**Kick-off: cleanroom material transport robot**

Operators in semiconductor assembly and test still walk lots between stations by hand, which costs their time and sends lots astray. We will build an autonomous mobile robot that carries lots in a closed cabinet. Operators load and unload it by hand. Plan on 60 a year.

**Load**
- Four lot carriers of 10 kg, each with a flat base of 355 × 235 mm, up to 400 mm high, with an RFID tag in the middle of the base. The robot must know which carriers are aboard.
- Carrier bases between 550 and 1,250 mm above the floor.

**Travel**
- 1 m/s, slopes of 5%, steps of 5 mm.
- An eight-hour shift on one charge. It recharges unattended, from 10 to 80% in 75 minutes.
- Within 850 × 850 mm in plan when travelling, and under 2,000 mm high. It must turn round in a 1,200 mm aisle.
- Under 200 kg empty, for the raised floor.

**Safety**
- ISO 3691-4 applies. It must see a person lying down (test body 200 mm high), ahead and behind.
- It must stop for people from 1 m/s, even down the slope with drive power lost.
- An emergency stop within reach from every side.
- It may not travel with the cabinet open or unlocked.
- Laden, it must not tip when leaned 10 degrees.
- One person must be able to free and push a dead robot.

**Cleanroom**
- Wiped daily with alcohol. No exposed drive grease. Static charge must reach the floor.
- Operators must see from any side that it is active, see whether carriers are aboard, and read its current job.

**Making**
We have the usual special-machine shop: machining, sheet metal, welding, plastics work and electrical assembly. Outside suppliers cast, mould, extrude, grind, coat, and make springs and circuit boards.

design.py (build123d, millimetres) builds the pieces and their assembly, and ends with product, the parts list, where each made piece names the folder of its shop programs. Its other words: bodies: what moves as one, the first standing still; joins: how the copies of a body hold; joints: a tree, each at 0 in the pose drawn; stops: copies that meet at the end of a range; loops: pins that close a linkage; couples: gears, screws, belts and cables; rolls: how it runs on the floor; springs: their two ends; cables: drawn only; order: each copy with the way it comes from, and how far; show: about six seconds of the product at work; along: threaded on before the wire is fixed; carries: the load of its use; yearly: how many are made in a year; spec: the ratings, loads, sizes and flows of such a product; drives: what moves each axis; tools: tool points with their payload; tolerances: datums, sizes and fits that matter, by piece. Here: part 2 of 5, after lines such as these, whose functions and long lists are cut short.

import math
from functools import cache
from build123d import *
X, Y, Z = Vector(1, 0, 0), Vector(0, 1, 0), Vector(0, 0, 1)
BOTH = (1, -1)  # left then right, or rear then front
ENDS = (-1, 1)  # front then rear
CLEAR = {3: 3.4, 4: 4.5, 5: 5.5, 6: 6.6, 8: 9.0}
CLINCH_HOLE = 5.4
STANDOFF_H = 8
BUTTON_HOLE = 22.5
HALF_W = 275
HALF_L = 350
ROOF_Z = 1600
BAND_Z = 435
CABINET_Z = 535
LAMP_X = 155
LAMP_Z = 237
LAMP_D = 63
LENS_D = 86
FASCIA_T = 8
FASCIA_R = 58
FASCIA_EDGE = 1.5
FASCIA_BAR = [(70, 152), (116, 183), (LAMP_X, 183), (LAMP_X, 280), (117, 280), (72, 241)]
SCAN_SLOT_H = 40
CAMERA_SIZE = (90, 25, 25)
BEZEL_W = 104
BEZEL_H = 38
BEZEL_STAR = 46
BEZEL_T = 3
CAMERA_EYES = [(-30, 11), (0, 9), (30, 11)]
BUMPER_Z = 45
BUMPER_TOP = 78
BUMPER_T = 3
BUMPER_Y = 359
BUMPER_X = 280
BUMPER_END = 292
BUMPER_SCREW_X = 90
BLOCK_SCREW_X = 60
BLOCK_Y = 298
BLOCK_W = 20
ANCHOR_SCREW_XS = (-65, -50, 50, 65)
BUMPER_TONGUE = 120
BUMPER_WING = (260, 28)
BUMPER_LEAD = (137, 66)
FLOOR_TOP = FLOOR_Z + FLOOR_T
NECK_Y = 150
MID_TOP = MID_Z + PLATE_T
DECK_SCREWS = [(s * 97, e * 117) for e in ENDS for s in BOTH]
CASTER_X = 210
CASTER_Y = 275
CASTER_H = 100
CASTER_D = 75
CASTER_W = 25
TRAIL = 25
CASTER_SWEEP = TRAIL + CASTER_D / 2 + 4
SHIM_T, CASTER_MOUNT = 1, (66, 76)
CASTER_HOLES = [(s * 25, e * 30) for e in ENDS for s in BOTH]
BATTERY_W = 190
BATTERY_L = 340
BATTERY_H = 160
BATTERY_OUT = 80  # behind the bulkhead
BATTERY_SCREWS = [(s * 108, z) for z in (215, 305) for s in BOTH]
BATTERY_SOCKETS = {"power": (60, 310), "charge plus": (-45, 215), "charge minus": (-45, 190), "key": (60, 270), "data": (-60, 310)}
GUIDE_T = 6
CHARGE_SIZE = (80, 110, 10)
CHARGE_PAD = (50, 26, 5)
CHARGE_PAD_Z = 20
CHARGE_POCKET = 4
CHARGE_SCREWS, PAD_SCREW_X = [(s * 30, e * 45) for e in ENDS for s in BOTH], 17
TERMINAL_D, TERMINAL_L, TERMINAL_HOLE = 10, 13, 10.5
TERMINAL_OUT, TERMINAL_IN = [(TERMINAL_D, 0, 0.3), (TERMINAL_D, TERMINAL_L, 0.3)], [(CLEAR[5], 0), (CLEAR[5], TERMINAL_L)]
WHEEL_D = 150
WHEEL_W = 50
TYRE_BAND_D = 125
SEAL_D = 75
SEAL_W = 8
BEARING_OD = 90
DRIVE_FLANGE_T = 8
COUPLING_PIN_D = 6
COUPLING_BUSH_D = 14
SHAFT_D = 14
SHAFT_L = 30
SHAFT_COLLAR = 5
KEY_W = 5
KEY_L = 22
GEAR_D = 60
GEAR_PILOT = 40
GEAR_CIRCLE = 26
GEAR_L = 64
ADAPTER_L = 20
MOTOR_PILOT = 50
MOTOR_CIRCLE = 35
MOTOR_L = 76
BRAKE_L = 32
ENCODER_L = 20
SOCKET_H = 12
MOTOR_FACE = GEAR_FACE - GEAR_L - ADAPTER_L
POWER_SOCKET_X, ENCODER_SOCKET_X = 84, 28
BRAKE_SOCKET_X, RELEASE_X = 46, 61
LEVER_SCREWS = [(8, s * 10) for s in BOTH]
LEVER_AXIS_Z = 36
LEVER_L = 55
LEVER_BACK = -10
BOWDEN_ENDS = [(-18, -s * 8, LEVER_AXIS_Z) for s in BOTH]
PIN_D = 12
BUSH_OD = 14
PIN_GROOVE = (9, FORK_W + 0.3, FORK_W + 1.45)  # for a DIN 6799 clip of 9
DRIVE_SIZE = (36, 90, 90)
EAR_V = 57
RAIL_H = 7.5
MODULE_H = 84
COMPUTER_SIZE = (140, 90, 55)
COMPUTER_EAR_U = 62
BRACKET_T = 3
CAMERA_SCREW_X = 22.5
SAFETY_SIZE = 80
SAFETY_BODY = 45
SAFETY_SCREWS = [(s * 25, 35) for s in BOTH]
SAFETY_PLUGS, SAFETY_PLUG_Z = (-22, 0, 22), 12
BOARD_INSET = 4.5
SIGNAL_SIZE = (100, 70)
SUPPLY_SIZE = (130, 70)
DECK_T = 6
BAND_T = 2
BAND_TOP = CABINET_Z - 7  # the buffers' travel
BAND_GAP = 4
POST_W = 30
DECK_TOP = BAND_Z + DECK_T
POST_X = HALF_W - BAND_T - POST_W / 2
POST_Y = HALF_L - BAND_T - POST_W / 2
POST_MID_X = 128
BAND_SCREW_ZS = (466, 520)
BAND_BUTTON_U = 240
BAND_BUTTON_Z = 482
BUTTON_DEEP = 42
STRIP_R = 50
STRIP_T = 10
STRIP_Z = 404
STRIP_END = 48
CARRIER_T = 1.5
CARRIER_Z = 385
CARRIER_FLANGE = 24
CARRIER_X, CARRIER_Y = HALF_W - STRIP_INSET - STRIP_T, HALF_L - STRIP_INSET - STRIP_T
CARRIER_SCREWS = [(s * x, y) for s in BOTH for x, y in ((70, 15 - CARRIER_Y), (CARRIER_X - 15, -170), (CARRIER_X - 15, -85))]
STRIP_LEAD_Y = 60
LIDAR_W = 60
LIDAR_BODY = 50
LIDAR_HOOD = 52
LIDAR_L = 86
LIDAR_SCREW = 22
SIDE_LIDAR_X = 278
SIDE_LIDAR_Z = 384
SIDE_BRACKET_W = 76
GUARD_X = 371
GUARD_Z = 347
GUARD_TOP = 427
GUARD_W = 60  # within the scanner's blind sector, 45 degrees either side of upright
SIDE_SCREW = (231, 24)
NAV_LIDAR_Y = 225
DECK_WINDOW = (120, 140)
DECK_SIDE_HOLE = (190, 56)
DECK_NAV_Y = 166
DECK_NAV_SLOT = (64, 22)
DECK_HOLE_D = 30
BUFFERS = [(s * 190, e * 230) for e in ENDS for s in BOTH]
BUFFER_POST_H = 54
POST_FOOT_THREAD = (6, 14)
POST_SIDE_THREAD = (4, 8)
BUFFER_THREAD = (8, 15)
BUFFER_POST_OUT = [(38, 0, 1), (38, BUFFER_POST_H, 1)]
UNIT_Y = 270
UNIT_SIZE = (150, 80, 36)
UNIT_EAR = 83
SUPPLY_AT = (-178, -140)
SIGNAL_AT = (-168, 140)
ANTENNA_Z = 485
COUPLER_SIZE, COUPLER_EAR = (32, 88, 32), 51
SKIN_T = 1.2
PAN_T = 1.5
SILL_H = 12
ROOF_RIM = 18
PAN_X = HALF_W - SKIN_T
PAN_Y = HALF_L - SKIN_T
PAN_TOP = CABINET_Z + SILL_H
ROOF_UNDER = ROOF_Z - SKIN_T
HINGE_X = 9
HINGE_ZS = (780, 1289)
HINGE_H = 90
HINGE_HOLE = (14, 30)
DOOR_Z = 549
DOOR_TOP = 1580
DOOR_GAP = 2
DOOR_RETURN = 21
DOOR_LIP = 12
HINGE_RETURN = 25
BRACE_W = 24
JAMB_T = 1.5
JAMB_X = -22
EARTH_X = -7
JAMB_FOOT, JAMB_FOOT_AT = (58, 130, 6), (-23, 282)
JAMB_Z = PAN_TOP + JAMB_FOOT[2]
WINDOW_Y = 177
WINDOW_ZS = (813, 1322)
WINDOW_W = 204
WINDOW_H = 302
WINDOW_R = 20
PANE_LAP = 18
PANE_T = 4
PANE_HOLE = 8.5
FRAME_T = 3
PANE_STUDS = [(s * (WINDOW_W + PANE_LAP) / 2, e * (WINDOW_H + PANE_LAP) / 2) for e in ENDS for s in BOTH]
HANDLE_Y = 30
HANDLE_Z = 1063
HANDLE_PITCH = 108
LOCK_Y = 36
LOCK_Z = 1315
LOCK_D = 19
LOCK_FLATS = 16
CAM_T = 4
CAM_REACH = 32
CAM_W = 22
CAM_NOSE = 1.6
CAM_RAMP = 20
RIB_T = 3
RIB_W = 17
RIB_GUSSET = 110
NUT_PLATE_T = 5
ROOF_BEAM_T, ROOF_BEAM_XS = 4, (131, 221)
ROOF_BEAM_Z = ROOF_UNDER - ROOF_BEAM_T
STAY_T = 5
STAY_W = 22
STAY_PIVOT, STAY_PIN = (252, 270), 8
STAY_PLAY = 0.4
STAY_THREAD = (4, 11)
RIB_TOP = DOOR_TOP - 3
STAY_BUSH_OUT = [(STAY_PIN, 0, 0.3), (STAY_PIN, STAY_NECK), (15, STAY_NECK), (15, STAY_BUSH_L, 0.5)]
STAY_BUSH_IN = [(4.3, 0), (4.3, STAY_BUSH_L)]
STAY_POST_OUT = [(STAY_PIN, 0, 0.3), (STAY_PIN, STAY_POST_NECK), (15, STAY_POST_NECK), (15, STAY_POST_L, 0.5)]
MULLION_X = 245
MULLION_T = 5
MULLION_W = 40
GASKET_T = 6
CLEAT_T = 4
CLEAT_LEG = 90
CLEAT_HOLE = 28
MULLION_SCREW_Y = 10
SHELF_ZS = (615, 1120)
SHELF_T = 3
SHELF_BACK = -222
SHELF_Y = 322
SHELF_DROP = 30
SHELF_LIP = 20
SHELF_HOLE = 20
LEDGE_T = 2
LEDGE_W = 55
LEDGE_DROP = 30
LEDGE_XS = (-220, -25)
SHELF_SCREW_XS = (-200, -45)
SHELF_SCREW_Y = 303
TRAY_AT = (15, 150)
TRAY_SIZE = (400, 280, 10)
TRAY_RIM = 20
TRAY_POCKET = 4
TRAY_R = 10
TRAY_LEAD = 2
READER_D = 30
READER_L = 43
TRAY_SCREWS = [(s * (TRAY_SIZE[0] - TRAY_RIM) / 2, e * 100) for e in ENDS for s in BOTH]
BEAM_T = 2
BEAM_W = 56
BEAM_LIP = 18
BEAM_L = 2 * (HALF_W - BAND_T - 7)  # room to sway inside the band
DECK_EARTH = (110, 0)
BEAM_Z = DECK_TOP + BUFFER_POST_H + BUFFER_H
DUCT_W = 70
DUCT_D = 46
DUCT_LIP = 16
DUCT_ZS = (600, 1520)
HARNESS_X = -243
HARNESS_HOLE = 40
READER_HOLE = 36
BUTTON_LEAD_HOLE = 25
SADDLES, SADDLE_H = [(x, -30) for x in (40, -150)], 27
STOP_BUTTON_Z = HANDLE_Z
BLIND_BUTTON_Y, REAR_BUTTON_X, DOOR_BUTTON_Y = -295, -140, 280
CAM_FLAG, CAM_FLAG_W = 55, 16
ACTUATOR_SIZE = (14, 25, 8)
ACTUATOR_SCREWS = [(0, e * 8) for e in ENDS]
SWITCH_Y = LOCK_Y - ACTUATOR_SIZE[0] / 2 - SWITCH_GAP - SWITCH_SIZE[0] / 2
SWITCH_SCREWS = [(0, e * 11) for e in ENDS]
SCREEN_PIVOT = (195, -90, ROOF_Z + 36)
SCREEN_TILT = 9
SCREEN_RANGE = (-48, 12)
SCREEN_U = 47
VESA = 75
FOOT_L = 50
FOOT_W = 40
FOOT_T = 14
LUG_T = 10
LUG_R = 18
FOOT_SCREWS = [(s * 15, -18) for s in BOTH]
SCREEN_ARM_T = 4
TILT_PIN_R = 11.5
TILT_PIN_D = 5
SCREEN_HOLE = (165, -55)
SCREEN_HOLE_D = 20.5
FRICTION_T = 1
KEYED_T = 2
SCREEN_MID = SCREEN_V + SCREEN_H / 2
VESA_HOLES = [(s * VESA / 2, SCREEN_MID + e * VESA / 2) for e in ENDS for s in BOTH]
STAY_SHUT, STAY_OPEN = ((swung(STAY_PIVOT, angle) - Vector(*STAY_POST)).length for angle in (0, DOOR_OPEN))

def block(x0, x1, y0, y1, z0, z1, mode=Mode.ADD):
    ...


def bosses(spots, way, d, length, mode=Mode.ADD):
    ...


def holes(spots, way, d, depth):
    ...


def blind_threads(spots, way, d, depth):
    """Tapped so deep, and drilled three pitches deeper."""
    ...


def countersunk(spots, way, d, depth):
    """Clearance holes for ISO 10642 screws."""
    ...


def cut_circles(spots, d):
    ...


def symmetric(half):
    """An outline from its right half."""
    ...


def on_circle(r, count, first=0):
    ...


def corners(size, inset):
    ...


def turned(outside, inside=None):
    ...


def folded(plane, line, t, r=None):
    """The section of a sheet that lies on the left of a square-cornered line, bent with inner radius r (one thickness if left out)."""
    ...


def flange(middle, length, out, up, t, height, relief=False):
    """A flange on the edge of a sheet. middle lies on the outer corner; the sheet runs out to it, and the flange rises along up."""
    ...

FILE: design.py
def fascia_outline():
    with BuildSketch() as outline:
        Polygon(*[(x, z - LAMP_Z) for x, z in symmetric(FASCIA_BAR)], align=None)
        with Locations(*[(s * LAMP_X, 0) for s in BOTH]):
            Circle(FASCIA_R)
        fillet(outline.vertices().filter_by(lambda v: abs(v.X) < LAMP_X), 10)
    return outline.sketch


@cache
def make_fascia():
    with BuildPart() as part:
        extrude(fascia_outline(), FASCIA_T)
        chamfer(part.faces().sort_by(Axis.Z)[-1].outer_wire().edges(), FASCIA_EDGE)
        with BuildSketch():
            with Locations(*[(s * LAMP_X, 0) for s in BOTH]):
                Circle(LAMP_D / 2 + 0.75)
        extrude(amount=FASCIA_T, mode=Mode.SUBTRACT)
    return part.part


@cache
def make_camera_bezel():
    with BuildPart() as part:
        with BuildSketch() as outline:
            RectangleRounded(BEZEL_W, BEZEL_H, 14)
            Rectangle(BEZEL_STAR, BEZEL_STAR, rotation=45)
            fillet(outline.vertices().filter_by(lambda v: abs(v.X) < BEZEL_STAR / 2), 6)
            for x, d in CAMERA_EYES:
                cut_circles([(x, 0)], d)
        extrude(amount=BEZEL_T)
    return part.part


@cache
def make_bumper():
    with BuildPart() as part:
        line = [(-x, -y) for x, y in symmetric([(BUMPER_X, BUMPER_END), (BUMPER_X, BUMPER_Y)])]
        extrude(folded(Plane.XY.offset(BUMPER_Z), line, BUMPER_T), BUMPER_TOP - BUMPER_Z)
        flange((0, -BUMPER_Y, BUMPER_Z), 2 * BUMPER_WING[0], -Z, Y, BUMPER_T, BUMPER_WING[1], relief=True)
        block(-BUMPER_TONGUE, BUMPER_TONGUE, BUMPER_WING[1] - BUMPER_Y, BLOCK_W / 2 - BLOCK_Y, BUMPER_Z, BUMPER_Z + BUMPER_T)
        holes([(s * CASTER_X, -CASTER_Y, BUMPER_Z) for s in BOTH], Z, 2 * CASTER_SWEEP, BUMPER_T)  # room for the casters to swivel
        holes([(s * BLOCK_SCREW_X, -BLOCK_Y, BUMPER_Z) for s in BOTH], Z, CLEAR[6], BUMPER_T)
        holes([(s * BUMPER_LEAD[0], -BUMPER_Y, BUMPER_LEAD[1]) for s in BOTH], Y, 7, BUMPER_T)
    return part.part


BLOCK_SIZE = (2 * BUMPER_SCREW_X + 30, BLOCK_W, BUMPER_Z - FLOOR_TOP)
BLOCK_THREADS, ANCHOR_HOLES = ([(x, 0, BLOCK_SIZE[2] / 2) for x in xs] for xs in ((BLOCK_SCREW_X, -BLOCK_SCREW_X), ANCHOR_SCREW_XS))
BUMPER_SCREWS = [(s * BUMPER_SCREW_X, -BLOCK_W / 2, 0) for s in BOTH]


@cache
def make_bumper_block():
    with BuildPart() as part:
        Box(*BLOCK_SIZE)
        holes(BLOCK_THREADS, -Z, 6, BLOCK_SIZE[2])
        holes(BUMPER_SCREWS, Y, CLEAR[6], BLOCK_W)
    return part.part


@cache
def make_bumper_anchor():
    with BuildPart() as part:
        Box(*BLOCK_SIZE)
        holes(ANCHOR_HOLES, -Z, CLEAR[5], BLOCK_SIZE[2])
        holes(BUMPER_SCREWS, Y, 6, BLOCK_W)
    return part.part


PADS = [(0, e * CHARGE_PAD_Z) for e in BOTH]
PAD_SCREWS = [(s * PAD_SCREW_X, v) for _, v in PADS for s in BOTH]


@cache
def make_charge_block():
    with BuildPart() as part:
        with BuildSketch():
            RectangleRounded(*CHARGE_SIZE[:2], 8)
            cut_circles(CHARGE_SCREWS + PAD_SCREWS, CLEAR[4])
            cut_circles(PADS, TERMINAL_HOLE)
        extrude(amount=CHARGE_SIZE[2])
        with BuildSketch(Plane.XY.offset(CHARGE_SIZE[2])):
            with Locations(*PADS):
                RectangleRounded(CHARGE_PAD[0] + 0.6, CHARGE_PAD[1] + 0.6, 5)
        extrude(amount=-CHARGE_POCKET, mode=Mode.SUBTRACT)
    return part.part


@cache
def make_charge_pad():
    with BuildPart() as part:
        with BuildSketch():
            RectangleRounded(*CHARGE_PAD[:2], 5)
            cut_circles([(s * PAD_SCREW_X, 0) for s in BOTH], 4)
            cut_circles([(0, 0)], 5)
        extrude(amount=CHARGE_PAD[2])
    return part.part


@cache
def make_charge_terminal():
    with BuildPart() as part:  # stands free in the block: lug, terminal and pad are clamped metal to metal
        turned(TERMINAL_OUT, TERMINAL_IN)
    return part.part


# The deck and the black band
BAND_POSTS = [(s * x, e * POST_Y) for x in (POST_X, POST_MID_X) for e in ENDS for s in BOTH]
CARRIER_HOLES = [(e * x, e * y) for e in BOTH for x, y in CARRIER_SCREWS]
SIDE_BRACKET_HOLES = [(s * SIDE_SCREW[0], e * SIDE_SCREW[1]) for s in BOTH for e in ENDS]
NAV_LIDAR_HOLES = [(s * LIDAR_SCREW, e * NAV_LIDAR_Y) for e in ENDS for s in BOTH]
UNIT_HOLES = [*[(s * UNIT_EAR, e * UNIT_Y) for e in ENDS for s in BOTH], *[(HARNESS_X, e * COUPLER_EAR) for e in ENDS]]
DECK_STANDOFFS = [(at[0] + x, at[1] + y) for at, size in ((SUPPLY_AT, SUPPLY_SIZE), (SIGNAL_AT, SIGNAL_SIZE)) for x, y in corners(size, BOARD_INSET)]


@cache
def make_deck():
    with BuildPart() as part:
        with BuildSketch():
            RectangleRounded(2 * (HALF_W - BAND_T) - 1, 2 * (HALF_L - BAND_T) - 1, 1)
            RectangleRounded(*DECK_WINDOW, 20, mode=Mode.SUBTRACT)
            cut_circles([(s * DECK_SIDE_HOLE[0], e * DECK_SIDE_HOLE[1]) for s in BOTH for e in ENDS], DECK_HOLE_D)
            with Locations(*[(0, e * DECK_NAV_Y) for e in ENDS]):
                RectangleRounded(*DECK_NAV_SLOT, 8, mode=Mode.SUBTRACT)
            cut_circles(BUFFERS, CLEAR[8])
            cut_circles(DECK_SCREWS + BAND_POSTS, CLEAR[6])
            cut_circles(NAV_LIDAR_HOLES, CLEAR[4])
            cut_circles(CARRIER_HOLES + SIDE_BRACKET_HOLES + UNIT_HOLES + [DECK_EARTH], 4)
            cut_circles(DECK_STANDOFFS, 3)
        extrude(amount=DECK_T)
    return part.part


@cache
def make_strip_carrier():
    bend = STRIP_R - STRIP_T
    with BuildPart() as part:
        line = [(-x, -y) for x, y in symmetric([(CARRIER_X, STRIP_END), (CARRIER_X, CARRIER_Y)])]
        extrude(folded(Plane.XY.offset(CARRIER_Z), line, CARRIER_T, bend - CARRIER_T), BAND_Z - CARRIER_Z)
        flange((0, -CARRIER_Y, BAND_Z), 180, Z, Y, CARRIER_T, CARRIER_FLANGE, relief=True)
        for s in BOTH:
            flange((s * CARRIER_X, -128, BAND_Z), 110, Z, -s * X, CARRIER_T, CARRIER_FLANGE, relief=True)
            holes([(s * CARRIER_X, -STRIP_LEAD_Y, STRIP_Z)], -s * X, 8, CARRIER_T)
        holes([(x, y, BAND_Z) for x, y in CARRIER_SCREWS], -Z, CLEAR[5], CARRIER_T)
    return part.part


@cache
def make_scanner_bracket():
    with BuildPart() as part:
        web = SIDE_LIDAR_X - BRACKET_T
        line = [(SIDE_SCREW[0] - 12, BAND_Z - BRACKET_T), (web, BAND_Z - BRACKET_T), (web, GUARD_Z)]
        extrude(folded(Plane.XZ, line, BRACKET_T), SIDE_BRACKET_W / 2, both=True)
        holes([(SIDE_SCREW[0], e * SIDE_SCREW[1], BAND_Z) for e in ENDS], -Z, CLEAR[4], BRACKET_T)
        holes([(web, e * LIDAR_SCREW, SIDE_LIDAR_Z) for e in ENDS], X, CLEAR[4], BRACKET_T)
    return part.part


@cache
def make_scanner_guard():
    edge, under = GUARD_X - BRACKET_T, GUARD_TOP - BRACKET_T
    with BuildPart() as part:  # passes over the scanner and down in front of its window, outside the beam
        extrude(folded(Plane.XZ, [(SIDE_LIDAR_X, under), (edge, under), (edge, GUARD_Z)], BRACKET_T), GUARD_W / 2, both=True)
    return part.part


BAND_POST_H = BAND_TOP - DECK_TOP


@cache
def make_band_post():
    with BuildPart() as part:
        block(-POST_W / 2, POST_W / 2, -POST_W / 2, POST_W / 2, 0, BAND_POST_H)
        blind_threads([(0, 0, 0)], Z, *POST_FOOT_THREAD)
        for way in (X, Y):
            blind_threads([way * POST_W / 2 + Z * (z - DECK_TOP) for z in BAND_SCREW_ZS], -way, *POST_SIDE_THREAD)
    return part.part


END_PANEL_SCREWS = [*[(s * POST_X, z) for s in BOTH for z in BAND_SCREW_ZS], *[(s * POST_MID_X, BAND_SCREW_ZS[1]) for s in BOTH]]
SIDE_PANEL_SCREWS = [(s * POST_Y, z) for s in BOTH for z in BAND_SCREW_ZS]


def band_panel(half, screws):
    with BuildSketch() as outline:
        with Locations((0, (BAND_TOP - BAND_Z) / 2)):
            RectangleRounded(2 * (half - BAND_GAP), BAND_TOP - BAND_Z, 1)
        cut_circles([(u, z - BAND_Z) for u, z in screws], CLEAR[5])
    extrude(outline.sketch, BAND_T)


@cache
def make_front_band_panel():
    with BuildPart() as part:
        band_panel(HALF_W, END_PANEL_SCREWS)
    return part.part


@cache
def make_rear_band_panel():
    with BuildPart() as part:
        band_panel(HALF_W, END_PANEL_SCREWS)
        holes([(0, ANTENNA_Z - BAND_Z, 0)], Z, 12.5, BAND_T)
    return part.part


@cache
def make_side_band_panel():
    with BuildPart() as part:
        band_panel(HALF_L, SIDE_PANEL_SCREWS)
        holes([(BAND_BUTTON_U, BAND_BUTTON_Z - BAND_Z, 0)], Z, BUTTON_HOLE, BAND_T)
    return part.part


@cache
def make_buffer_post():
    with BuildPart() as part:
        turned(BUFFER_POST_OUT)
        blind_threads([(0, 0, 0)], Z, *BUFFER_THREAD)
        blind_threads([(0, 0, BUFFER_POST_H)], -Z, *BUFFER_THREAD)
    return part.part


# The cabinet
HINGE_SCREW_ZS = [z + e * HINGE_HOLE[1] for z in HINGE_ZS for e in ENDS]
FOOT_HOLES = [(SCREEN_PIVOT[0] + x, SCREEN_PIVOT[1] + FRICTION_T + y) for x, y in FOOT_SCREWS]


def pan(t, rim):
    """A panel under z = 0, with its four edges folded down."""
    block(2 * t - PAN_X, PAN_X - 2 * t, 2 * t - PAN_Y, PAN_Y - 2 * t, -t, 0)
    for s in BOTH:
        flange((s * PAN_X, 0, 0), 2 * PAN_Y - 4 * t, s * X, -Z, t, rim)
        flange((0, s * PAN_Y, 0), 2 * PAN_X - 4 * t, s * Y, -Z, t, rim)


@cache
def make_floor_pan():
    with BuildPart() as part:
        pan(PAN_T, SILL_H)
        holes(BUFFERS, -Z, 22, PAN_T)
        holes([(HARNESS_X, 0, 0)], -Z, HARNESS_HOLE, PAN_T)
    return part.part


@cache
def make_roof():
    with BuildPart() as part:
        pan(SKIN_T, ROOF_RIM)
        holes(FOOT_HOLES, -Z, CLEAR[6], SKIN_T)
        holes([SCREEN_HOLE], -Z, SCREEN_HOLE_D, SKIN_T)
    return part.part


@cache
def make_cabinet_shell():
    edge = HINGE_X - DOOR_GAP / 2
    with BuildPart() as part:
        line = [(edge, HALF_L), (-HALF_W, HALF_L), (-HALF_W, -HALF_L), (edge, -HALF_L)]
        extrude(folded(Plane.XY.offset(CABINET_Z), line, SKIN_T), ROOF_Z - CABINET_Z)
        for e in ENDS:
            flange((edge, e * HALF_L, (DOOR_Z + DOOR_TOP) / 2), DOOR_TOP - DOOR_Z, X, -e * Y, SKIN_T, HINGE_RETURN, relief=True)
            holes([(HINGE_X - HINGE_HOLE[0], e * HALF_L, z) for z in HINGE_SCREW_ZS], -e * Y, CLEAR[5], SKIN_T)
        holes([(-HALF_W, BLIND_BUTTON_Y, STOP_BUTTON_Z)], X, BUTTON_HOLE, SKIN_T)
        holes([(REAR_BUTTON_X, HALF_L, STOP_BUTTON_Z)], -Y, BUTTON_HOLE, SKIN_T)
    return part.part


@cache
def make_jamb():
    half, deep = (ROOF_UNDER - JAMB_Z) / 2, HINGE_RETURN - SKIN_T
    with BuildPart() as part:
        extrude(folded(Plane.XY, [(JAMB_X, deep), (JAMB_X, 0), (HINGE_X - DOOR_GAP / 2 - SKIN_T, 0)], JAMB_T), half, both=True)
        for e in ENDS:  # clears the roof's rim, either way up
            block(JAMB_X, JAMB_X + JAMB_T, deep - 4, deep, e * half, e * (half - ROOF_RIM), Mode.SUBTRACT)
        holes([(EARTH_X, 0, 0)], Y, CLINCH_HOLE, JAMB_T)
    return part.part


@cache
def make_jamb_foot():
    with BuildPart() as part:  # carries the jamb, and so the door, across to the floor beam
        with BuildSketch():
            RectangleRounded(*JAMB_FOOT[:2], 3)
        extrude(amount=JAMB_FOOT[2])
    return part.part


@cache
def make_roof_beam():
    with BuildPart() as part:
        with BuildSketch():
            with Locations((sum(ROOF_BEAM_XS) / 2, 0)):
                RectangleRounded(ROOF_BEAM_XS[1] - ROOF_BEAM_XS[0], 2 * (PAN_Y - 2 * PAN_T), 3)
            cut_circles(FOOT_HOLES, CLEAR[6])
            cut_circles([SCREEN_HOLE], 38)
        extrude(amount=ROOF_BEAM_T)
    return part.part


def hat(plane, width, depth, lip, t, length):
    """A top-hat section, with its lips on v = 0."""
    line = symmetric([(width / 2 + lip, 0), (width / 2 - t, 0), (width / 2 - t, depth - t)])[::-1]
    extrude(folded(plane, line, t), length / 2, both=True)


BEAM_H = PAN_TOP - PAN_T - BEAM_Z


@cache
def make_floor_beam():
    with BuildPart() as part:
        hat(Plane.YZ, BEAM_W, BEAM_H, BEAM_LIP, BEAM_T, BEAM_L)
        holes([(s * BUFFERS[0][0], 0, BEAM_H) for s in BOTH], -Z, CLEAR[8] + 1, BEAM_T)
    return part.part


@cache
def make_sill_beam():
    with BuildPart() as part:  # carries the centre post across to the floor beams
        hat(Plane.YZ, BEAM_W, BEAM_H, BEAM_LIP, BEAM_T, 2 * (abs(BUFFERS[0][1]) - BEAM_LIP) - BEAM_W)
        holes([(0, 0, BEAM_H)], -Z, CLINCH_HOLE, BEAM_T)
    return part.part


DUCT_MID, READER_LEAD = sum(DUCT_ZS) / 2, READER_L - 5


@cache
def make_cable_duct():
    with BuildPart() as part:
        hat(Plane.XY, DUCT_W, DUCT_D, DUCT_LIP, SKIN_T, DUCT_ZS[1] - DUCT_ZS[0])
        holes([(0, DUCT_D, SHELF_ZS[1] - READER_LEAD - DUCT_MID)], -Y, READER_HOLE, SKIN_T)
        holes([(-DUCT_W / 2, DUCT_D / 2, STOP_BUTTON_Z - DUCT_MID)], X, BUTTON_LEAD_HOLE, DUCT_W)
    return part.part


@cache
def make_shelf_ledge():
    with BuildPart() as part:
        extrude(folded(Plane.YZ, [(0, -LEDGE_DROP), (0, 0), (-LEDGE_W, 0)], LEDGE_T), (LEDGE_XS[1] - LEDGE_XS[0]) / 2, both=True)
        reach = (SHELF_SCREW_XS[1] - SHELF_SCREW_XS[0]) / 2
        holes([(s * reach, SHELF_SCREW_Y - PAN_Y, 0) for s in BOTH], -Z, CLINCH_HOLE, LEDGE_T)
    return part.part


TRAY_HOLES = [(TRAY_AT[0] + u, e * TRAY_AT[1] + v) for e in ENDS for u, v in TRAY_SCREWS]


@cache
def make_shelf():
    with BuildPart() as part:
        bend = 2 * SHELF_T
        block(SHELF_BACK + bend, MULLION_X - bend, bend - SHELF_Y, SHELF_Y - bend, -SHELF_T, 0)
        flange((MULLION_X, 0, 0), 2 * (SHELF_Y - bend), X, -Z, SHELF_T, SHELF_DROP)
        flange((SHELF_BACK, 0, 0), 2 * (PAN_Y - LEDGE_W - 3), -X, -Z, SHELF_T, SHELF_DROP)
        for e in ENDS:
            flange(((SHELF_BACK + MULLION_X) / 2, e * SHELF_Y, -SHELF_T), MULLION_X - SHELF_BACK - 2 * bend, e * Y, Z, SHELF_T, SHELF_LIP)
        holes([(x, e * SHELF_SCREW_Y, 0) for x in SHELF_SCREW_XS for e in ENDS], -Z, CLEAR[5], SHELF_T)
        holes([(TRAY_AT[0], e * TRAY_AT[1], 0) for e in ENDS], -Z, READER_D + 0.5, SHELF_T)
        holes(TRAY_HOLES, -Z, CLINCH_HOLE, SHELF_T)
        holes([(MULLION_X, s * MULLION_SCREW_Y, -SHELF_HOLE) for s in BOTH], -X, CLINCH_HOLE, SHELF_T)
    return part.part


@cache
def make_carrier_tray():
    length, width, high = TRAY_SIZE
    with BuildPart() as part:
        with BuildSketch():
            RectangleRounded(length, width, TRAY_R)
            cut_circles([(0, 0)], READER_D + 10)
            cut_circles(TRAY_SCREWS, CLEAR[5])
        extrude(amount=high)
        with BuildSketch(Plane.XY.offset(high)):
            RectangleRounded(length - 2 * TRAY_RIM, width - 2 * TRAY_RIM, TRAY_R)
        extrude(amount=-TRAY_POCKET, mode=Mode.SUBTRACT)
        chamfer(part.faces().sort_by(Axis.Z)[-1].inner_wires().sort_by(SortBy.LENGTH)[-1].edges(), TRAY_LEAD)  # leads the carrier in
    return part.part


MULLION_ZS = (PAN_TOP + 1, DOOR_TOP)

MULLION_SCREW_ZS = (PAN_TOP + CLEAT_HOLE, *[z - SHELF_HOLE for z in SHELF_ZS], ROOF_BEAM_Z - CLEAT_HOLE)


@cache
def make_centre_post():
    with BuildPart() as part:
        block(0, MULLION_T, -MULLION_W / 2, MULLION_W / 2, *MULLION_ZS)
        countersunk([(MULLION_T, s * MULLION_SCREW_Y, z) for z in MULLION_SCREW_ZS for s in BOTH], -X, 4, MULLION_T)
        holes([(0, e * SWITCH_Y, LOCK_Z + e * CAM_FLAG + v) for e in ENDS for _, v in SWITCH_SCREWS], X, 3, MULLION_T)
    return part.part


@cache
def make_post_cleat():
    with BuildPart() as part:
        extrude(folded(Plane.XZ, [(-CLEAT_LEG, 0), (0, 0), (0, CLEAT_HOLE + 8)], CLEAT_T), MULLION_W / 2, both=True)
        holes([(0, s * MULLION_SCREW_Y, CLEAT_HOLE) for s in BOTH], -X, 4, CLEAT_T)
    return part.part


@cache
def make_door_gasket():
    with BuildPart() as part:
        block(0, GASKET_T, 5 - MULLION_W / 2, MULLION_W / 2 - 5, DOOR_Z, DOOR_TOP)
    return part.part


@cache
def make_front_door():
    edge, free = HINGE_X + DOOR_GAP / 2, -DOOR_GAP
    with BuildPart() as part:
        line = [(edge, HINGE_RETURN - HALF_L), (edge, -HALF_L), (HALF_W, -HALF_L), (HALF_W, free), (HALF_W - DOOR_RETURN, free), (HALF_W - DOOR_RETURN, free - DOOR_LIP)]
        extrude(folded(Plane.XY.offset(DOOR_Z), line, SKIN_T), DOOR_TOP - DOOR_Z)
        with BuildSketch(Plane.YZ.offset(HALF_W)):
            with Locations((-LOCK_Y, LOCK_Z)):
                Circle(LOCK_D / 2 + 0.15)
                Rectangle(LOCK_FLATS + 0.3, 2 * LOCK_D, mode=Mode.INTERSECT)
            with Locations(*[(-WINDOW_Y, z) for z in WINDOW_ZS]):
                RectangleRounded(WINDOW_W, WINDOW_H, WINDOW_R)
                with Locations(*PANE_STUDS):  # for flush clinch studs
                    Circle(2)
            with Locations(*[(-HANDLE_Y, HANDLE_Z + e * HANDLE_PITCH / 2) for e in ENDS]):
                Circle(CLEAR[5] / 2)
        extrude(amount=-SKIN_T, mode=Mode.SUBTRACT)
        holes([(HINGE_X + HINGE_HOLE[0], -HALF_L, z) for z in HINGE_SCREW_ZS], Y, CLEAR[5], SKIN_T)
    return part.part


@cache
def make_rear_door():
    with BuildPart() as part:
        mirror(make_front_door(), Plane.XZ)
        holes([(HALF_W, DOOR_BUTTON_Y, STOP_BUTTON_Z)], -X, BUTTON_HOLE, SKIN_T)
    return part.part


@cache
def make_door_rib():
    x0, y1 = HINGE_X + DOOR_GAP / 2 + 3, -DOOR_GAP - 3
    with BuildPart() as part:
        with BuildSketch() as outline:
            inner = [(PAN_X - RIB_W, y1), (PAN_X - RIB_W, RIB_GUSSET - PAN_Y), (PAN_X - RIB_GUSSET, RIB_W - PAN_Y), (x0, RIB_W - PAN_Y)]
            Polygon((x0, -PAN_Y), (PAN_X, -PAN_Y), (PAN_X, y1), *inner, align=None)
            chamfer(outline.vertices().sort_by_distance((PAN_X, -PAN_Y, 0))[0], 3)
            cut_circles([(STAY_PIVOT[0], -STAY_PIVOT[1])], CLINCH_HOLE)
        extrude(amount=RIB_T / 2, both=True)
    return part.part


BRACE_ZS = (DOOR_Z + RIB_T, RIB_TOP - RIB_T)


@cache
def make_door_brace():
    with BuildPart() as part:
        extrude(folded(Plane.XY, [(0, BRACE_W), (0, 0), (BRACE_W, 0)], SKIN_T), (BRACE_ZS[1] - BRACE_ZS[0]) / 2, both=True)
    return part.part


@cache
def make_nut_plate():
    with BuildPart() as part:
        with BuildSketch():
            RectangleRounded(18, HINGE_H, 3)
            cut_circles([(0, k * HINGE_HOLE[1]) for k in (-1, 0, 1)], 4)  # the middle one takes a door's earth strap
        extrude(amount=NUT_PLATE_T)
    return part.part


@cache
def make_window_pane():
    with BuildPart() as part:
        with BuildSketch():
            RectangleRounded(WINDOW_W + 2 * PANE_LAP, WINDOW_H + 2 * PANE_LAP, 6)
            cut_circles(PANE_STUDS, PANE_HOLE)
        extrude(amount=PANE_T)
    return part.part


@cache
def make_window_frame():
    with BuildPart() as part:
        with BuildSketch():
            RectangleRounded(WINDOW_W + 2 * PANE_LAP, WINDOW_H + 2 * PANE_LAP, 6)
            RectangleRounded(WINDOW_W + 2, WINDOW_H + 2, WINDOW_R, mode=Mode.SUBTRACT)
            cut_circles(PANE_STUDS, 5)
        extrude(amount=FRAME_T)
    return part.part


@cache
def make_lock_cam():
    tip = CAM_FLAG + ACTUATOR_SIZE[1] / 2 + 2
    with BuildPart() as part:  # a tongue, and square to it a flag for the sensor's actuator
        with BuildSketch() as outline:
            Polygon((CAM_REACH, CAM_W / 2), (-CAM_FLAG_W / 2, CAM_W / 2), (-CAM_FLAG_W / 2, -tip), (CAM_FLAG_W / 2, -tip), (CAM_FLAG_W / 2, -CAM_W / 2), (CAM_REACH, -CAM_W / 2), align=None)
            fillet(outline.vertices(), 2)
            Rectangle(7.2, 7.2, mode=Mode.SUBTRACT)
            cut_circles([(u, v - CAM_FLAG) for u, v in ACTUATOR_SCREWS], 3)
        extrude(amount=CAM_T)
        with BuildSketch(Plane.YZ):  # the ramp that draws the door onto its gasket
            Polygon((CAM_W / 2, CAM_NOSE), (CAM_W / 2, CAM_T), (CAM_W / 2 - (CAM_T - CAM_NOSE) / math.tan(math.radians(CAM_RAMP)), CAM_T), align=None)
        extrude(amount=CAM_REACH, both=True, mode=Mode.SUBTRACT)
    return part.part


@cache
def make_door_stay():
    with BuildPart() as part:
        with BuildSketch():
            with Locations((STAY_OPEN / 2, 0)):
                SlotCenterToCenter(STAY_OPEN, STAY_W)
            cut_circles([(0, 0)], STAY_PIN + STAY_PLAY)
            first, last = STAY_SHUT - 4, STAY_OPEN - STAY_PLAY / 2  # the slot's end stops the door
            with Locations(((first + last) / 2, 0)):
                SlotCenterToCenter(last - first, STAY_PIN + STAY_PLAY, mode=Mode.SUBTRACT)
        extrude(amount=STAY_T)
    return part.part


@cache
def make_stay_bush():
    with BuildPart() as part:
        turned(STAY_BUSH_OUT, STAY_BUSH_IN)
    return part.part


@cache
def make_stay_post():
    with BuildPart() as part:
        turned(STAY_POST_OUT)
        blind_threads([(0, 0, 0)], Z, *STAY_THREAD)
    return part.part


# The screen's stand, about the tilt axis
FOOT_BOTTOM = ROOF_Z - SCREEN_PIVOT[2]


def foot_outline():
    shoulder = Vector(FOOT_L / 2, FOOT_BOTTOM + FOOT_T)
    touch = shoulder.normalized().rotate(Axis.Z, math.degrees(math.acos(LUG_R / shoulder.length))) * LUG_R
    with BuildSketch() as outline:
        Polygon(*symmetric([(FOOT_L / 2, FOOT_BOTTOM), (shoulder.X, shoulder.Y), (touch.X, touch.Y)]), align=None)
        Circle(LUG_R)
    return outline.sketch


@cache
def make_screen_foot():
    with BuildPart() as part:
        extrude(foot_outline(), -LUG_T)
        block(-FOOT_L / 2, FOOT_L / 2, FOOT_BOTTOM, FOOT_BOTTOM + FOOT_T, 0, FOOT_W - LUG_T)
        holes([(0, 0, 0)], -Z, 6, LUG_T)
        holes([(-TILT_PIN_R, 0, 0)], -Z, TILT_PIN_D - 0.02, LUG_T)
        holes([(x, FOOT_BOTTOM, -y) for x, y in FOOT_SCREWS], Y, 6, FOOT_T)
    return part.part


@cache
def make_keyed_washer():
    with BuildPart() as part:  # the tilt pin holds it still, so that tilting the screen can't turn the knob
        with BuildSketch():
            with Locations((-TILT_PIN_R / 2, 0)):
                SlotCenterToCenter(TILT_PIN_R, 12)
            Circle(9)
            cut_circles([(0, 0)], 6.3)
            cut_circles([(-TILT_PIN_R, 0)], TILT_PIN_D + 0.3)
        extrude(amount=KEYED_T)
    return part.part


@cache
def make_screen_arm():
    t, low, high, side = SCREEN_ARM_T, 12, 80, SCREEN_PIVOT[1]
    with BuildPart() as part:
        with BuildSketch(Plane.XZ):
            Circle(LUG_R)
            Polygon(*on_circle(LUG_R, 1, 147), *on_circle(LUG_R, 1, -60), (SCREEN_U - 18, low), (SCREEN_U - 2 * t, low), (SCREEN_U - 2 * t, high), (SCREEN_U - 15, high), align=None)
            cut_circles([(0, 0)], 6.3)
            first, last = (180 + SCREEN_TILT + end for end in SCREEN_RANGE)  # the slot's ends stop the tilt
            SlotArc(Edge.make_circle(TILT_PIN_R, Plane.XY, first + 1, last - 1), TILT_PIN_D + 0.4, mode=Mode.SUBTRACT)
        extrude(amount=t)
        flange((SCREEN_U, -t, (low + high) / 2), high - low, X, Y, t, 20)
        with BuildSketch(Plane.YZ.offset(SCREEN_U)):
            top, far = SCREEN_MID + VESA / 2 + 10, VESA / 2 + 10 - side
            Polygon((15, low), (far, low), (far, top), (-VESA / 2 - 10 - side, top), (15, high), align=None)
            cut_circles([(y - side, v) for y, v in VESA_HOLES], CLEAR[4])  # VESA 75
        extrude(amount=-t)
    return part.part


# Standard parts
@cache
def cap_screw(d, length):  # ISO 4762
    head = {3: 5.5, 4: 7, 5: 8.5, 6: 10, 8: 13}[d]
    with BuildPart() as part:
        turned([(d, -length, d / 10), (d, 0), (head, 0), (head, d, d / 10)])
        hex_socket(d, {3: 2.5, 4: 3, 5: 4, 6: 5, 8: 6}[d], d / 2)
    return part.part


@cache
def button_screw(d, length):  # ISO 7380
    head, high = {3: 5.7, 4: 7.6, 5: 9.5, 6: 10.5, 8: 14}[d], 0.55 * d
    with BuildPart() as part:
        turned([(d, -length, d / 10), (d, 0), (head, 0), (head, 0.15 * high), (0.8 * head, 0.6 * high), (0.46 * head, high)])
        hex_socket(high, {3: 2, 4: 2.5, 5: 3, 6: 4, 8: 5}[d], 0.35 * d)
    return part.part


@cache
def flat_screw(d, length):  # ISO 10642
    with BuildPart() as part:
        turned([(d, -length, d / 10), (d, -0.62 * d), (2.24 * d, 0)])
        hex_socket(0, {4: 2.5, 5: 3}[d], 0.4 * d)
    return part.part


@cache
def hex_bolt(d, length):  # ISO 4017
    with BuildPart() as part:
        turned([(d, -length, 0.6), (d, 0)])
        extrude(hexagon(1.6 * d), 0.7 * d)
    return part.part


def hexagon(across):
    with BuildSketch() as outline:
        RegularPolygon(across / 2, 6, major_radius=False)
    return outline.sketch


def hex_socket(top, across, depth):
    extrude(Pos(0, 0, top) * hexagon(across), -depth, mode=Mode.SUBTRACT)


@cache
def nut(d, across, high):
    with BuildPart() as part:
        extrude(hexagon(across), high)
        holes([(0, 0, 0)], Z, d, high)
    return part.part


@cache
def ring(bore, outside, high, edge=0):
    ends = (edge,) if edge else ()
    with BuildPart() as part:
        turned([(outside, 0, *ends), (outside, high, *ends)], bore and [(bore, 0, *ends), (bore, high, *ends)])
    return part.part


@cache
def clinch_nut():
    with BuildPart() as part:
        turned([(CLINCH_HOLE, -0.9), (CLINCH_HOLE, 0), (7.9, 0), (7.9, 2)], [(4, -0.9), (4, 2)])
    return part.part


@cache
def grommet(hole, t):
    lip = hole + hole // 7
    with BuildPart() as part:
        turned([(lip, -2.5, 1), (lip, 0), (hole, 0), (hole, t), (lip, t), (lip, t + 2.5, 1)], [(hole - 5, -2.5, 1), (hole - 5, t + 2.5, 1)])
    return part.part


@cache
def edging(width, height, r, t):
    """A U-shaped strip round a window in a plate of thickness t."""
    wall, lip = 1.2, 3
    with BuildPart() as part:
        for z, high, more in ((-wall, wall, lip), (0, t, 0), (t, wall, lip)):
            with BuildSketch(Plane.XY.offset(z)):
                RectangleRounded(width + 2 * more, height + 2 * more, r + more)
                RectangleRounded(width - 2 * wall, height - 2 * wall, r - wall, mode=Mode.SUBTRACT)
            extrude(amount=high)
    return part.part


@cache
def make_cable_saddle():
    with BuildPart() as part:
        block(-10, 10, -10, 10, 0, -2)
        block(-3, 3, -8.5, 8.5, -2, -SADDLE_H)
        block(-3, 3, -7, 7, -12, 1.5 - SADDLE_H, Mode.SUBTRACT)
    return part.part


@cache
def make_roof_gland():
    with BuildPart() as part:
        extrude(hexagon(24), 4)
        turned([(20, -8, 1), (20, 4), (22, 4), (22, 15, 3)])
        holes([(0, 0, -8)], Z, 12, 23)
    return part.part


@cache
def barrel(head, high, d, length):
    """A panel device: a head on z = 0 and a threaded barrel under it."""
    with BuildPart() as part:
        turned([(d, -length, 1), (d, 0), (head, 0), (head, high, 1)])
    return part.part


@cache
def make_board_spacer():
    with BuildPart() as part:
        extrude(hexagon(5.5), STANDOFF_H)
        bosses([(0, 0, 0)], -Z, 3, 5)
        holes([(0, 0, STANDOFF_H)], -Z, 3, 6)
    return part.part


@cache
def make_pin_clip():
    with BuildPart() as part:
        turned([(18.5, 0), (18.5, 1.1)], [(PIN_GROOVE[0], 0), (PIN_GROOVE[0], 1.1)])
        block(-10, 0, -3.8, 3.8, 0, 1.1, Mode.SUBTRACT)
    return part.part


@cache
def make_cap_o_ring():
    with BuildPart() as part:
        Torus((87 + 1.5) / 2, 0.75)
    return part.part


@cache
def make_pivot_bush():
    with BuildPart() as part:
        turned([(20, -1), (20, 0), (BUSH_OD, 0), (BUSH_OD, 11, 0.4)], [(PIN_D + 0.04, -1, 0.3), (PIN_D + 0.04, 11)])
    return part.part


@cache
def make_coupling_bush():
    with BuildPart() as part:
        outside = COUPLING_BUSH_D + 0.2
        turned([(17, -1), (17, 0), (outside, 0), (outside, DRIVE_FLANGE_T, 0.5)], [(COUPLING_PIN_D + 0.1, -1, 0.8), (COUPLING_PIN_D + 0.1, DRIVE_FLANGE_T)])
    return part.part


@cache
def make_hub_seal():
    with BuildPart() as part:
        turned([(BEARING_OD, 0), (BEARING_OD, SEAL_W, 0.6)], [(78, 0), (SEAL_D - 0.4, 4), (78, 5.5), (85, 5.5), (85, SEAL_W)])
    return part.part


@cache
def make_tyre():
    with BuildPart() as part:
        turned([(WHEEL_D, 0), (WHEEL_D, WHEEL_W)], [(TYRE_BAND_D, 0), (TYRE_BAND_D, WHEEL_W)])
        fillet(part.edges().filter_by(GeomType.CIRCLE).group_by(SortBy.RADIUS)[-1], 5)
    return part.part


# Gearbox and servo motor, from the face where they meet
GEAR_END = ADAPTER_L + GEAR_L
MOTOR_SCREWS = on_circle(MOTOR_CIRCLE, 4, 45)
CLAMP_SCREW = Vector(11.5, 4, 12)


@cache
def make_gearbox_housing():
    with BuildPart() as part:
        with BuildSketch():
            RectangleRounded(GEAR_D, GEAR_D, 5)
        extrude(amount=ADAPTER_L)
        bosses([(0, 0, 0)], Z, GEAR_D, GEAR_END)
        bosses([(0, 0, GEAR_END)], Z, GEAR_PILOT - 0.02, 3)
        for d, z0, z1 in ((MOTOR_PILOT, 0, 3.5), (36.1, 0, 32), (42, 32, 78), (SHAFT_D + 0.06, 78, GEAR_END + 3)):
            holes([(0, 0, z0)], Z, d, z1 - z0)
        holes([(x, y, 0) for x, y in MOTOR_SCREWS], Z, 4, 12)
        holes([CLAMP_SCREW], Y, 9, GEAR_D / 2)
        holes([(x, y, GEAR_END) for x, y in on_circle(GEAR_CIRCLE, 4, 45)], -Z, 5, 11)
    return part.part


@cache
def make_gearbox_output():
    with BuildPart() as part:
        tip = GEAR_END + SHAFT_L
        turned([(41.9, 32.2), (41.9, 77.8), (SHAFT_D, 77.8), (SHAFT_D, tip, 0.5)], [(10.1, 32.2), (10.1, 56), (0, 56), (0, tip)])
        bosses([(0, 0, GEAR_END + SHAFT_COLLAR)], -Z, 17, 1.8)
        block(0, SHAFT_D / 2 + 2, -KEY_W / 2, KEY_W / 2, tip - 1.5 - KEY_L, tip - 1.5)  # key to DIN 6885
        holes([(0, 0, tip)], -Z, 5, 12.5)  # tapped centre to DIN 332
    return part.part


@cache
def make_gearbox_input():
    with BuildPart() as part:
        turned([(36, 6), (36, 31.8), (10, 31.8), (10, 55.8)], [(SHAFT_D, 6, 0.5), (SHAFT_D, SHAFT_L + 0.5), (0, SHAFT_L + 0.5), (0, 55.8)])
        block(0, 20, -0.75, 0.75, 6, 20, Mode.SUBTRACT)
        for way, d, depth in ((Y, 7.5, 15), (-Y, CLEAR[4], 4), (-Y, 4, 20)):
            holes([CLAMP_SCREW], way, d, depth)
    return part.part


@cache
def make_motor_stator():
    with BuildPart() as part:
        with BuildSketch():
            RectangleRounded(GEAR_D, GEAR_D, 5)
        extrude(amount=-MOTOR_L)
        with Locations(*[(1.1 * x, 1.1 * y, -6 - MOTOR_L / 2) for x, y in MOTOR_SCREWS]):
            Box(15, 15, MOTOR_L, mode=Mode.SUBTRACT)
        holes(MOTOR_SCREWS, -Z, CLEAR[4], 6)
        bosses([(0, 0, 0)], Z, MOTOR_PILOT - 0.02, 3)
        holes([(0, 0, 3)], -Z, SHAFT_D + 0.06, MOTOR_L + 3)
        holes([(0, 0, -12)], -Z, 35, MOTOR_L - 22)
        bosses([(0, GEAR_D / 2, POWER_SOCKET_X - MOTOR_FACE)], Y, 16, SOCKET_H)
    return part.part


@cache
def make_motor_rotor():
    with BuildPart() as part:
        turned([(SHAFT_D, -MOTOR_L - BRAKE_L - 10), (SHAFT_D, 10.2 - MOTOR_L), (34, 10.2 - MOTOR_L), (34, -12.2), (SHAFT_D, -12.2), (SHAFT_D, SHAFT_L, 0.5)])
    return part.part


@cache
def make_motor_brake():
    with BuildPart() as part:
        turned([(56, -MOTOR_L - BRAKE_L, 0.5), (56, -MOTOR_L)], [(SHAFT_D + 0.06, -MOTOR_L - BRAKE_L), (SHAFT_D + 0.06, -MOTOR_L)])
        for x, d in ((BRAKE_SOCKET_X, 8), (RELEASE_X, 9)):
            bosses([(0, 20, x - MOTOR_FACE)], Y, d, GEAR_D / 2 - 20 + SOCKET_H)
    return part.part


@cache
def make_motor_encoder():
    with BuildPart() as part:
        face = -MOTOR_L - BRAKE_L
        turned([(54, face - ENCODER_L, 2), (54, face)], [(0, face - ENCODER_L), (0, face - 11), (SHAFT_D + 0.2, face - 11), (SHAFT_D + 0.2, face)])
        bosses([(0, 20, ENCODER_SOCKET_X - MOTOR_FACE)], Y, 13, GEAR_D / 2 - 20 + SOCKET_H)
    return part.part


@cache
def make_release_base():
    with BuildPart() as part:
        block(LEVER_BACK, 16, -18, 18, 0, LEVER_AXIS_Z + 8)
        block(-4, 16, -4.05, 4.05, LEVER_AXIS_Z - 4, LEVER_AXIS_Z + 8, Mode.SUBTRACT)  # its floor and its end stop the lever
        holes([(0, -4.05, LEVER_AXIS_Z)], Y, 14.4, 8.1)
        bosses([(0, -18, LEVER_AXIS_Z)], Y, 6, 36)
        bosses(BOWDEN_ENDS, X, 8, LEVER_BACK - BOWDEN_ENDS[0][0])  # the cables' adjusters
        holes(LEVER_SCREWS, Z, 4, 10)
    return part.part


@cache
def make_release_lever():
    with BuildPart() as part:
        with BuildSketch(Plane.XZ):
            with Locations((0, LEVER_L / 2)):
                RectangleRounded(8, LEVER_L, 2)
            Circle(7)
            Circle(3.03, mode=Mode.SUBTRACT)
        extrude(amount=4, both=True)
    return part.part


# Swivel caster, from the middle of its plate
CASTER_AXLE = CASTER_D / 2 - CASTER_H


@cache
def make_caster_mount():
    with BuildPart() as part:
        with BuildSketch():
            RectangleRounded(*CASTER_MOUNT, 6)
            cut_circles(CASTER_HOLES, CLEAR[6])
        extrude(amount=-3)
        turned([(22, -17), (22, -14.1), (12, -14.1), (12, -9), (44, -9), (44, -3)])
    return part.part


@cache
def make_caster_fork():
    with BuildPart() as part:
        with BuildSketch(Plane.YZ):
            Polygon((-16, -9), (-16, -20), (TRAIL - 9, CASTER_AXLE - 4), (TRAIL + 10, CASTER_AXLE), (20, -9), align=None)
            with Locations((TRAIL, CASTER_AXLE)):
                Circle(10.5)
        extrude(amount=CASTER_W / 2 + 3, both=True)
        block(-CASTER_W / 2 - 0.3, CASTER_W / 2 + 0.3, -40, 60, -14, -CASTER_H, Mode.SUBTRACT)
        turned([(46, -14), (46, -9)])
        holes([(0, 0, 0)], -Z, 12.06, 20)
        bosses([(-CASTER_W / 2 - 5, TRAIL, CASTER_AXLE)], X, 8, CASTER_W + 10)
    return part.part


@cache
def make_caster_wheel():
    with BuildPart() as part:
        turned([(CASTER_D, -CASTER_W / 2), (CASTER_D, CASTER_W / 2)], [(8.06, -CASTER_W / 2), (8.06, CASTER_W / 2)])
        fillet(part.edges().filter_by(GeomType.CIRCLE).group_by(SortBy.RADIUS)[-1], 6)
    return part.part


# Electrical units. On a panel z points out of it and y up; SOCKETS are the mouths of their plugs.
TOP_V, MODULE_V = DRIVE_SIZE[1] / 2 + 4, MODULE_H / 2 + 4
SAFETY_WAYS = ("supply", "output supply", "network", "reset", "sounder", "buttons", "left scanner", "right scanner", "door 1", "door 2", "front edge", "rear edge", "front safety", "rear safety", "precharge",
               "front scanner", "rear scanner", "speed 1", "speed 2", "enable 1", "enable 2", "coil 1", "coil 2", "mirror 1", "mirror 2")
SOCKETS = {
    "Servo drive": {"supply": (9, TOP_V, 18), "logic in": (9, TOP_V, 46), "logic out": (-9, TOP_V, 18), "bus in": (-9, TOP_V, 37), "bus out": (9, TOP_V, 75), "speed": (-9, TOP_V, 56), "enable": (-9, TOP_V, 75),
                    "motor": (-7, -TOP_V, 22), "encoder": (7, -TOP_V, 54)},
    "Contactor": {"in": (9, MODULE_V, 48), "out 1": (-9, MODULE_V, 24), "out 2": (-9, MODULE_V, 48), "tap": (-9, MODULE_V, 72), "coil": (9, MODULE_V, 72), "mirror": (9, MODULE_V, 24)},
    "Precharge relay": {"coil": (0, MODULE_V, 20), "in": (0, MODULE_V, 40), "out": (0, MODULE_V, 60)},
    "Main breaker": {"in": (8, MODULE_V, 58), "out 1": (-8, MODULE_V, 24), "out 2": (8, MODULE_V, 24)},
    "Branch breaker": {"in": (0, MODULE_V, 32), "out": (0, MODULE_V, 50)},
    "Computer": {name: (-48 + 32 * (k % 4), TOP_V, 22 + 20 * (k // 4)) for k, name in enumerate(("supply", "network", "screen", "band bus", "drive bus", "battery", "front bus", "camera"))},
    "Safety controller": {**{name: (-34 + 17 * (k // 5), MODULE_V, 22 + 17 * (k % 5)) for k, name in enumerate(SAFETY_WAYS)},
                          "brake 1": (34, -MODULE_V, 36), "brake 2": (34, -MODULE_V, 54), "release": (34, -MODULE_V, 72)},
    "Converter": {"in": (55, 20, UNIT_SIZE[2] + 4), "out": (-55, 20, UNIT_SIZE[2] + 4)},
    "Network switch": {name: (-67.5 + 15 * k, -22, UNIT_SIZE[2] + 4) for k, name in enumerate(
        ("supply", "right scanner", "computer", "controller", "front safety", "antenna", "front scanner", "rear scanner", "rear safety", "left scanner"))},
}
# The cabinet's leads plug into the coupler's top, and those of the base into its side
COUPLER_WAYS = {name: (16 * (k // 2) - 32, 16 * (k % 2) - 8) for k, name in enumerate(("screen supply", "screen", "door 1", "reader 1", "reader 3", "reader 4", "reader 2", "door 2", "button"))}


def plugs(name):
    """The unit's keyed plugs, 4 proud of its case."""
    for x, y, z in SOCKETS[name].values():
        with Locations((x, y, z - 4) if z > UNIT_SIZE[2] and abs(y) < 30 else (x, y - math.copysign(4, y), z)):
            Box(13, 8, 13) if abs(y) > 30 else Box(13, 13, 8)


def rail_hook(width):
    """The groove by which a case hooks round a 35 mm rail to EN 60715."""
    block(-width, width, -17.5, 17.5, RAIL_H - 1, RAIL_H, Mode.SUBTRACT)
    block(-width, width, -16.9, 16.9, 0, RAIL_H, Mode.SUBTRACT)


def rail_module(name, width, depth):
    block(-width / 2, width / 2, -MODULE_H / 2, MODULE_H / 2, RAIL_H - 4, depth)
    block(-width / 2 + 3, width / 2 - 3, -22, 22, depth, depth + 6)
    rail_hook(width)
    plugs(name)


def finned_case(name, size, ears):
    width, high, depth = size
    block(-width / 2, width / 2, -high / 2, high / 2, 0, depth)
    block(-width / 2, width / 2, -EAR_V - 6, EAR_V + 6, 0, 3)
    with Locations((0, 0, depth)):
        with GridLocations(7, 0, int(width / 7) - 1, 1):
            Box(4, high, 12, mode=Mode.SUBTRACT)
    holes([(u, e * EAR_V, 0) for u in ears for e in ENDS], Z, CLEAR[4], 3)
    plugs(name)


def deck_unit(name):
    length, width, high = UNIT_SIZE
    block(-length / 2, length / 2, -width / 2, width / 2, 0, high)
    block(-UNIT_EAR - 7, UNIT_EAR + 7, -width / 2, width / 2, 0, 3)
    holes([(s * UNIT_EAR, 0, 0) for s in BOTH], Z, CLEAR[4], 3)
    plugs(name)


@cache
def make_servo_drive():
    with BuildPart() as part:
        finned_case("Servo drive", DRIVE_SIZE, [0])
    return part.part


@cache
def make_computer():
    with BuildPart() as part:
        finned_case("Computer", COMPUTER_SIZE, [-COMPUTER_EAR_U, COMPUTER_EAR_U])
    return part.part


@cache
def make_contactor():
    with BuildPart() as part:
        rail_module("Contactor", 36, 85)
    return part.part


@cache
def make_precharge_relay():
    with BuildPart() as part:
        rail_module("Precharge relay", 18, 70)
    return part.part


@cache
def make_main_breaker():
    with BuildPart() as part:
        rail_module("Main breaker", 36, 70)
        block(-14, 14, 2, 10, 76, 86)
    return part.part


@cache
def make_branch_breaker():
    with BuildPart() as part:
        rail_module("Branch breaker", 18, 70)
        block(-5, 5, 2, 10, 76, 86)
    return part.part


@cache
def make_rail_end_stop():
    with BuildPart() as part:
        block(-3, 3, -24, 24, RAIL_H - 4, 35)
        rail_hook(6)
    return part.part


@cache
def make_safety_controller():
    with BuildPart() as part:
        rail_module("Safety controller", 90, 102)
    return part.part


@cache
def make_converter():
    with BuildPart() as part:
        deck_unit("Converter")
    return part.part


@cache
def make_network_switch():
    with BuildPart() as part:
        deck_unit("Network switch")
    return part.part


@cache
def make_harness_coupler():
    width, length, high = COUPLER_SIZE
    with BuildPart() as part:
        block(-width / 2, width / 2, -length / 2, length / 2, 0, high)
        block(-width / 2, width / 2, -COUPLER_EAR - 7, COUPLER_EAR + 7, 0, 3)
        holes([(0, e * COUPLER_EAR, 0) for e in ENDS], Z, CLEAR[4], 3)
        bosses([(row, y, high) for y, row in COUPLER_WAYS.values()], Z, 12, 4)
        bosses([(width / 2, y, high / 2 - row) for y, row in COUPLER_WAYS.values()], X, 12, 4)
    return part.part


@cache
def mounting_rail(length):  # EN 60715, 35 x 7.5
    with BuildPart() as part:
        with BuildSketch(Plane.YZ):
            Polygon(*symmetric([(13.5, 0), (13.5, RAIL_H - 1), (17.5, RAIL_H - 1), (17.5, RAIL_H), (12.5, RAIL_H), (12.5, 1)]), align=None)
        extrude(amount=length / 2, both=True)
        holes([(e * (length / 2 - 12), 0, 0) for e in ENDS], Z, CLEAR[5], 1)
    return part.part


BATTERY_PLUG_Y = NECK_Y + BATTERY_OUT + 18


@cache
def make_battery():
    with BuildPart() as part:
        block(-BATTERY_W / 2, BATTERY_W / 2, BATTERY_OUT - BATTERY_L, BATTERY_OUT, 0, BATTERY_H)
        block(-118, 118, 0, 3, GUIDE_T + 4, BATTERY_H - 3)
        holes([(x, 0, z - MID_TOP) for x, z in BATTERY_SCREWS], Y, CLEAR[4] + 0.5, 3)
        bosses([(x, BATTERY_OUT, z - MID_TOP) for x, z in BATTERY_SOCKETS.values()], Y, 20, BATTERY_PLUG_Y - NECK_Y - BATTERY_OUT)
        block(-50, 30, BATTERY_OUT, BATTERY_OUT + 34, 76, 88)
        block(-42, 22, BATTERY_OUT + 3, BATTERY_OUT + 26, 76, 88, Mode.SUBTRACT)
    return part.part


# Sensors, lamps and fittings
@cache
def scanner_body(socket_xs, socket_z):
    with BuildPart() as part:
        with BuildSketch():
            RectangleRounded(LIDAR_W, LIDAR_W, 6)
        extrude(amount=LIDAR_BODY)
        chamfer(part.faces().sort_by(Axis.Z)[-1].edges(), 3)
        holes([(s * LIDAR_SCREW, 0, 0) for s in BOTH], Z, 4, 10)
        bosses([(x, -LIDAR_W / 2, socket_z) for x in socket_xs], -Y, 12, SOCKET_H)
    return part.part


@cache
def make_scanner_window():
    with BuildPart() as part:
        turned([(LIDAR_HOOD - 4, LIDAR_BODY), (LIDAR_HOOD + 2, LIDAR_L - 6), (LIDAR_HOOD + 2, LIDAR_L, 2)])
    return part.part


@cache
def make_safety_scanner():
    with BuildPart() as part:
        with BuildSketch():
            RectangleRounded(SAFETY_SIZE, SAFETY_SIZE, 8)
        extrude(amount=SAFETY_BODY)
        holes([(x, SAFETY_SIZE / 2, z) for x, z in SAFETY_SCREWS], -Y, 5, 10)
        bosses([(x, SAFETY_SIZE / 2, SAFETY_PLUG_Z) for x in SAFETY_PLUGS], Y, 12, SOCKET_H)
    return part.part


@cache
def make_safety_scanner_window():
    with BuildPart() as part:
        turned([(62, SAFETY_BODY), (76, SAFETY_BODY + SCAN_SLOT_H), (76, SAFETY_BODY + SCAN_SLOT_H + 10, 3)])
    return part.part


@cache
def make_depth_camera():
    with BuildPart() as part:
        with BuildSketch(Plane.XZ):
            SlotOverall(CAMERA_SIZE[0], CAMERA_SIZE[2])
        extrude(amount=CAMERA_SIZE[1] / 2, both=True)
        for x, d in CAMERA_EYES:
            holes([(x, -CAMERA_SIZE[1] / 2, 0)], Y, d - 2, 1)
        holes([(s * CAMERA_SCREW_X, 0, -CAMERA_SIZE[2] / 2) for s in BOTH], Z, 3, 6)
    return part.part


@cache
def make_headlight_lens():
    with BuildPart() as part:
        with BuildSketch(Plane.XZ):
            with BuildLine():
                Polyline((0, 5), (0, 0), (LENS_D / 2, 0), (LENS_D / 2, 1))
                TangentArc((0, 5), (LENS_D / 2, 1), tangent=(1, 0))
            make_face()
        revolve(axis=Axis.Z)
    return part.part


@cache
def make_stop_button():
    with BuildPart() as part:
        turned([(22, -BUTTON_DEEP, 1), (22, 0), (32, 0), (32, 8), (22, 8), (22, 16), (40, 16), (40, 26, 4)])
    return part.part


@cache
def make_key_switch():
    with BuildPart() as part:
        turned([(22, -BUTTON_DEEP, 1), (22, 0), (29, 0), (29, 6, 1.5)])
        block(-1, 1, -4, 4, 0, 6, Mode.SUBTRACT)  # the key comes out in both positions
    return part.part
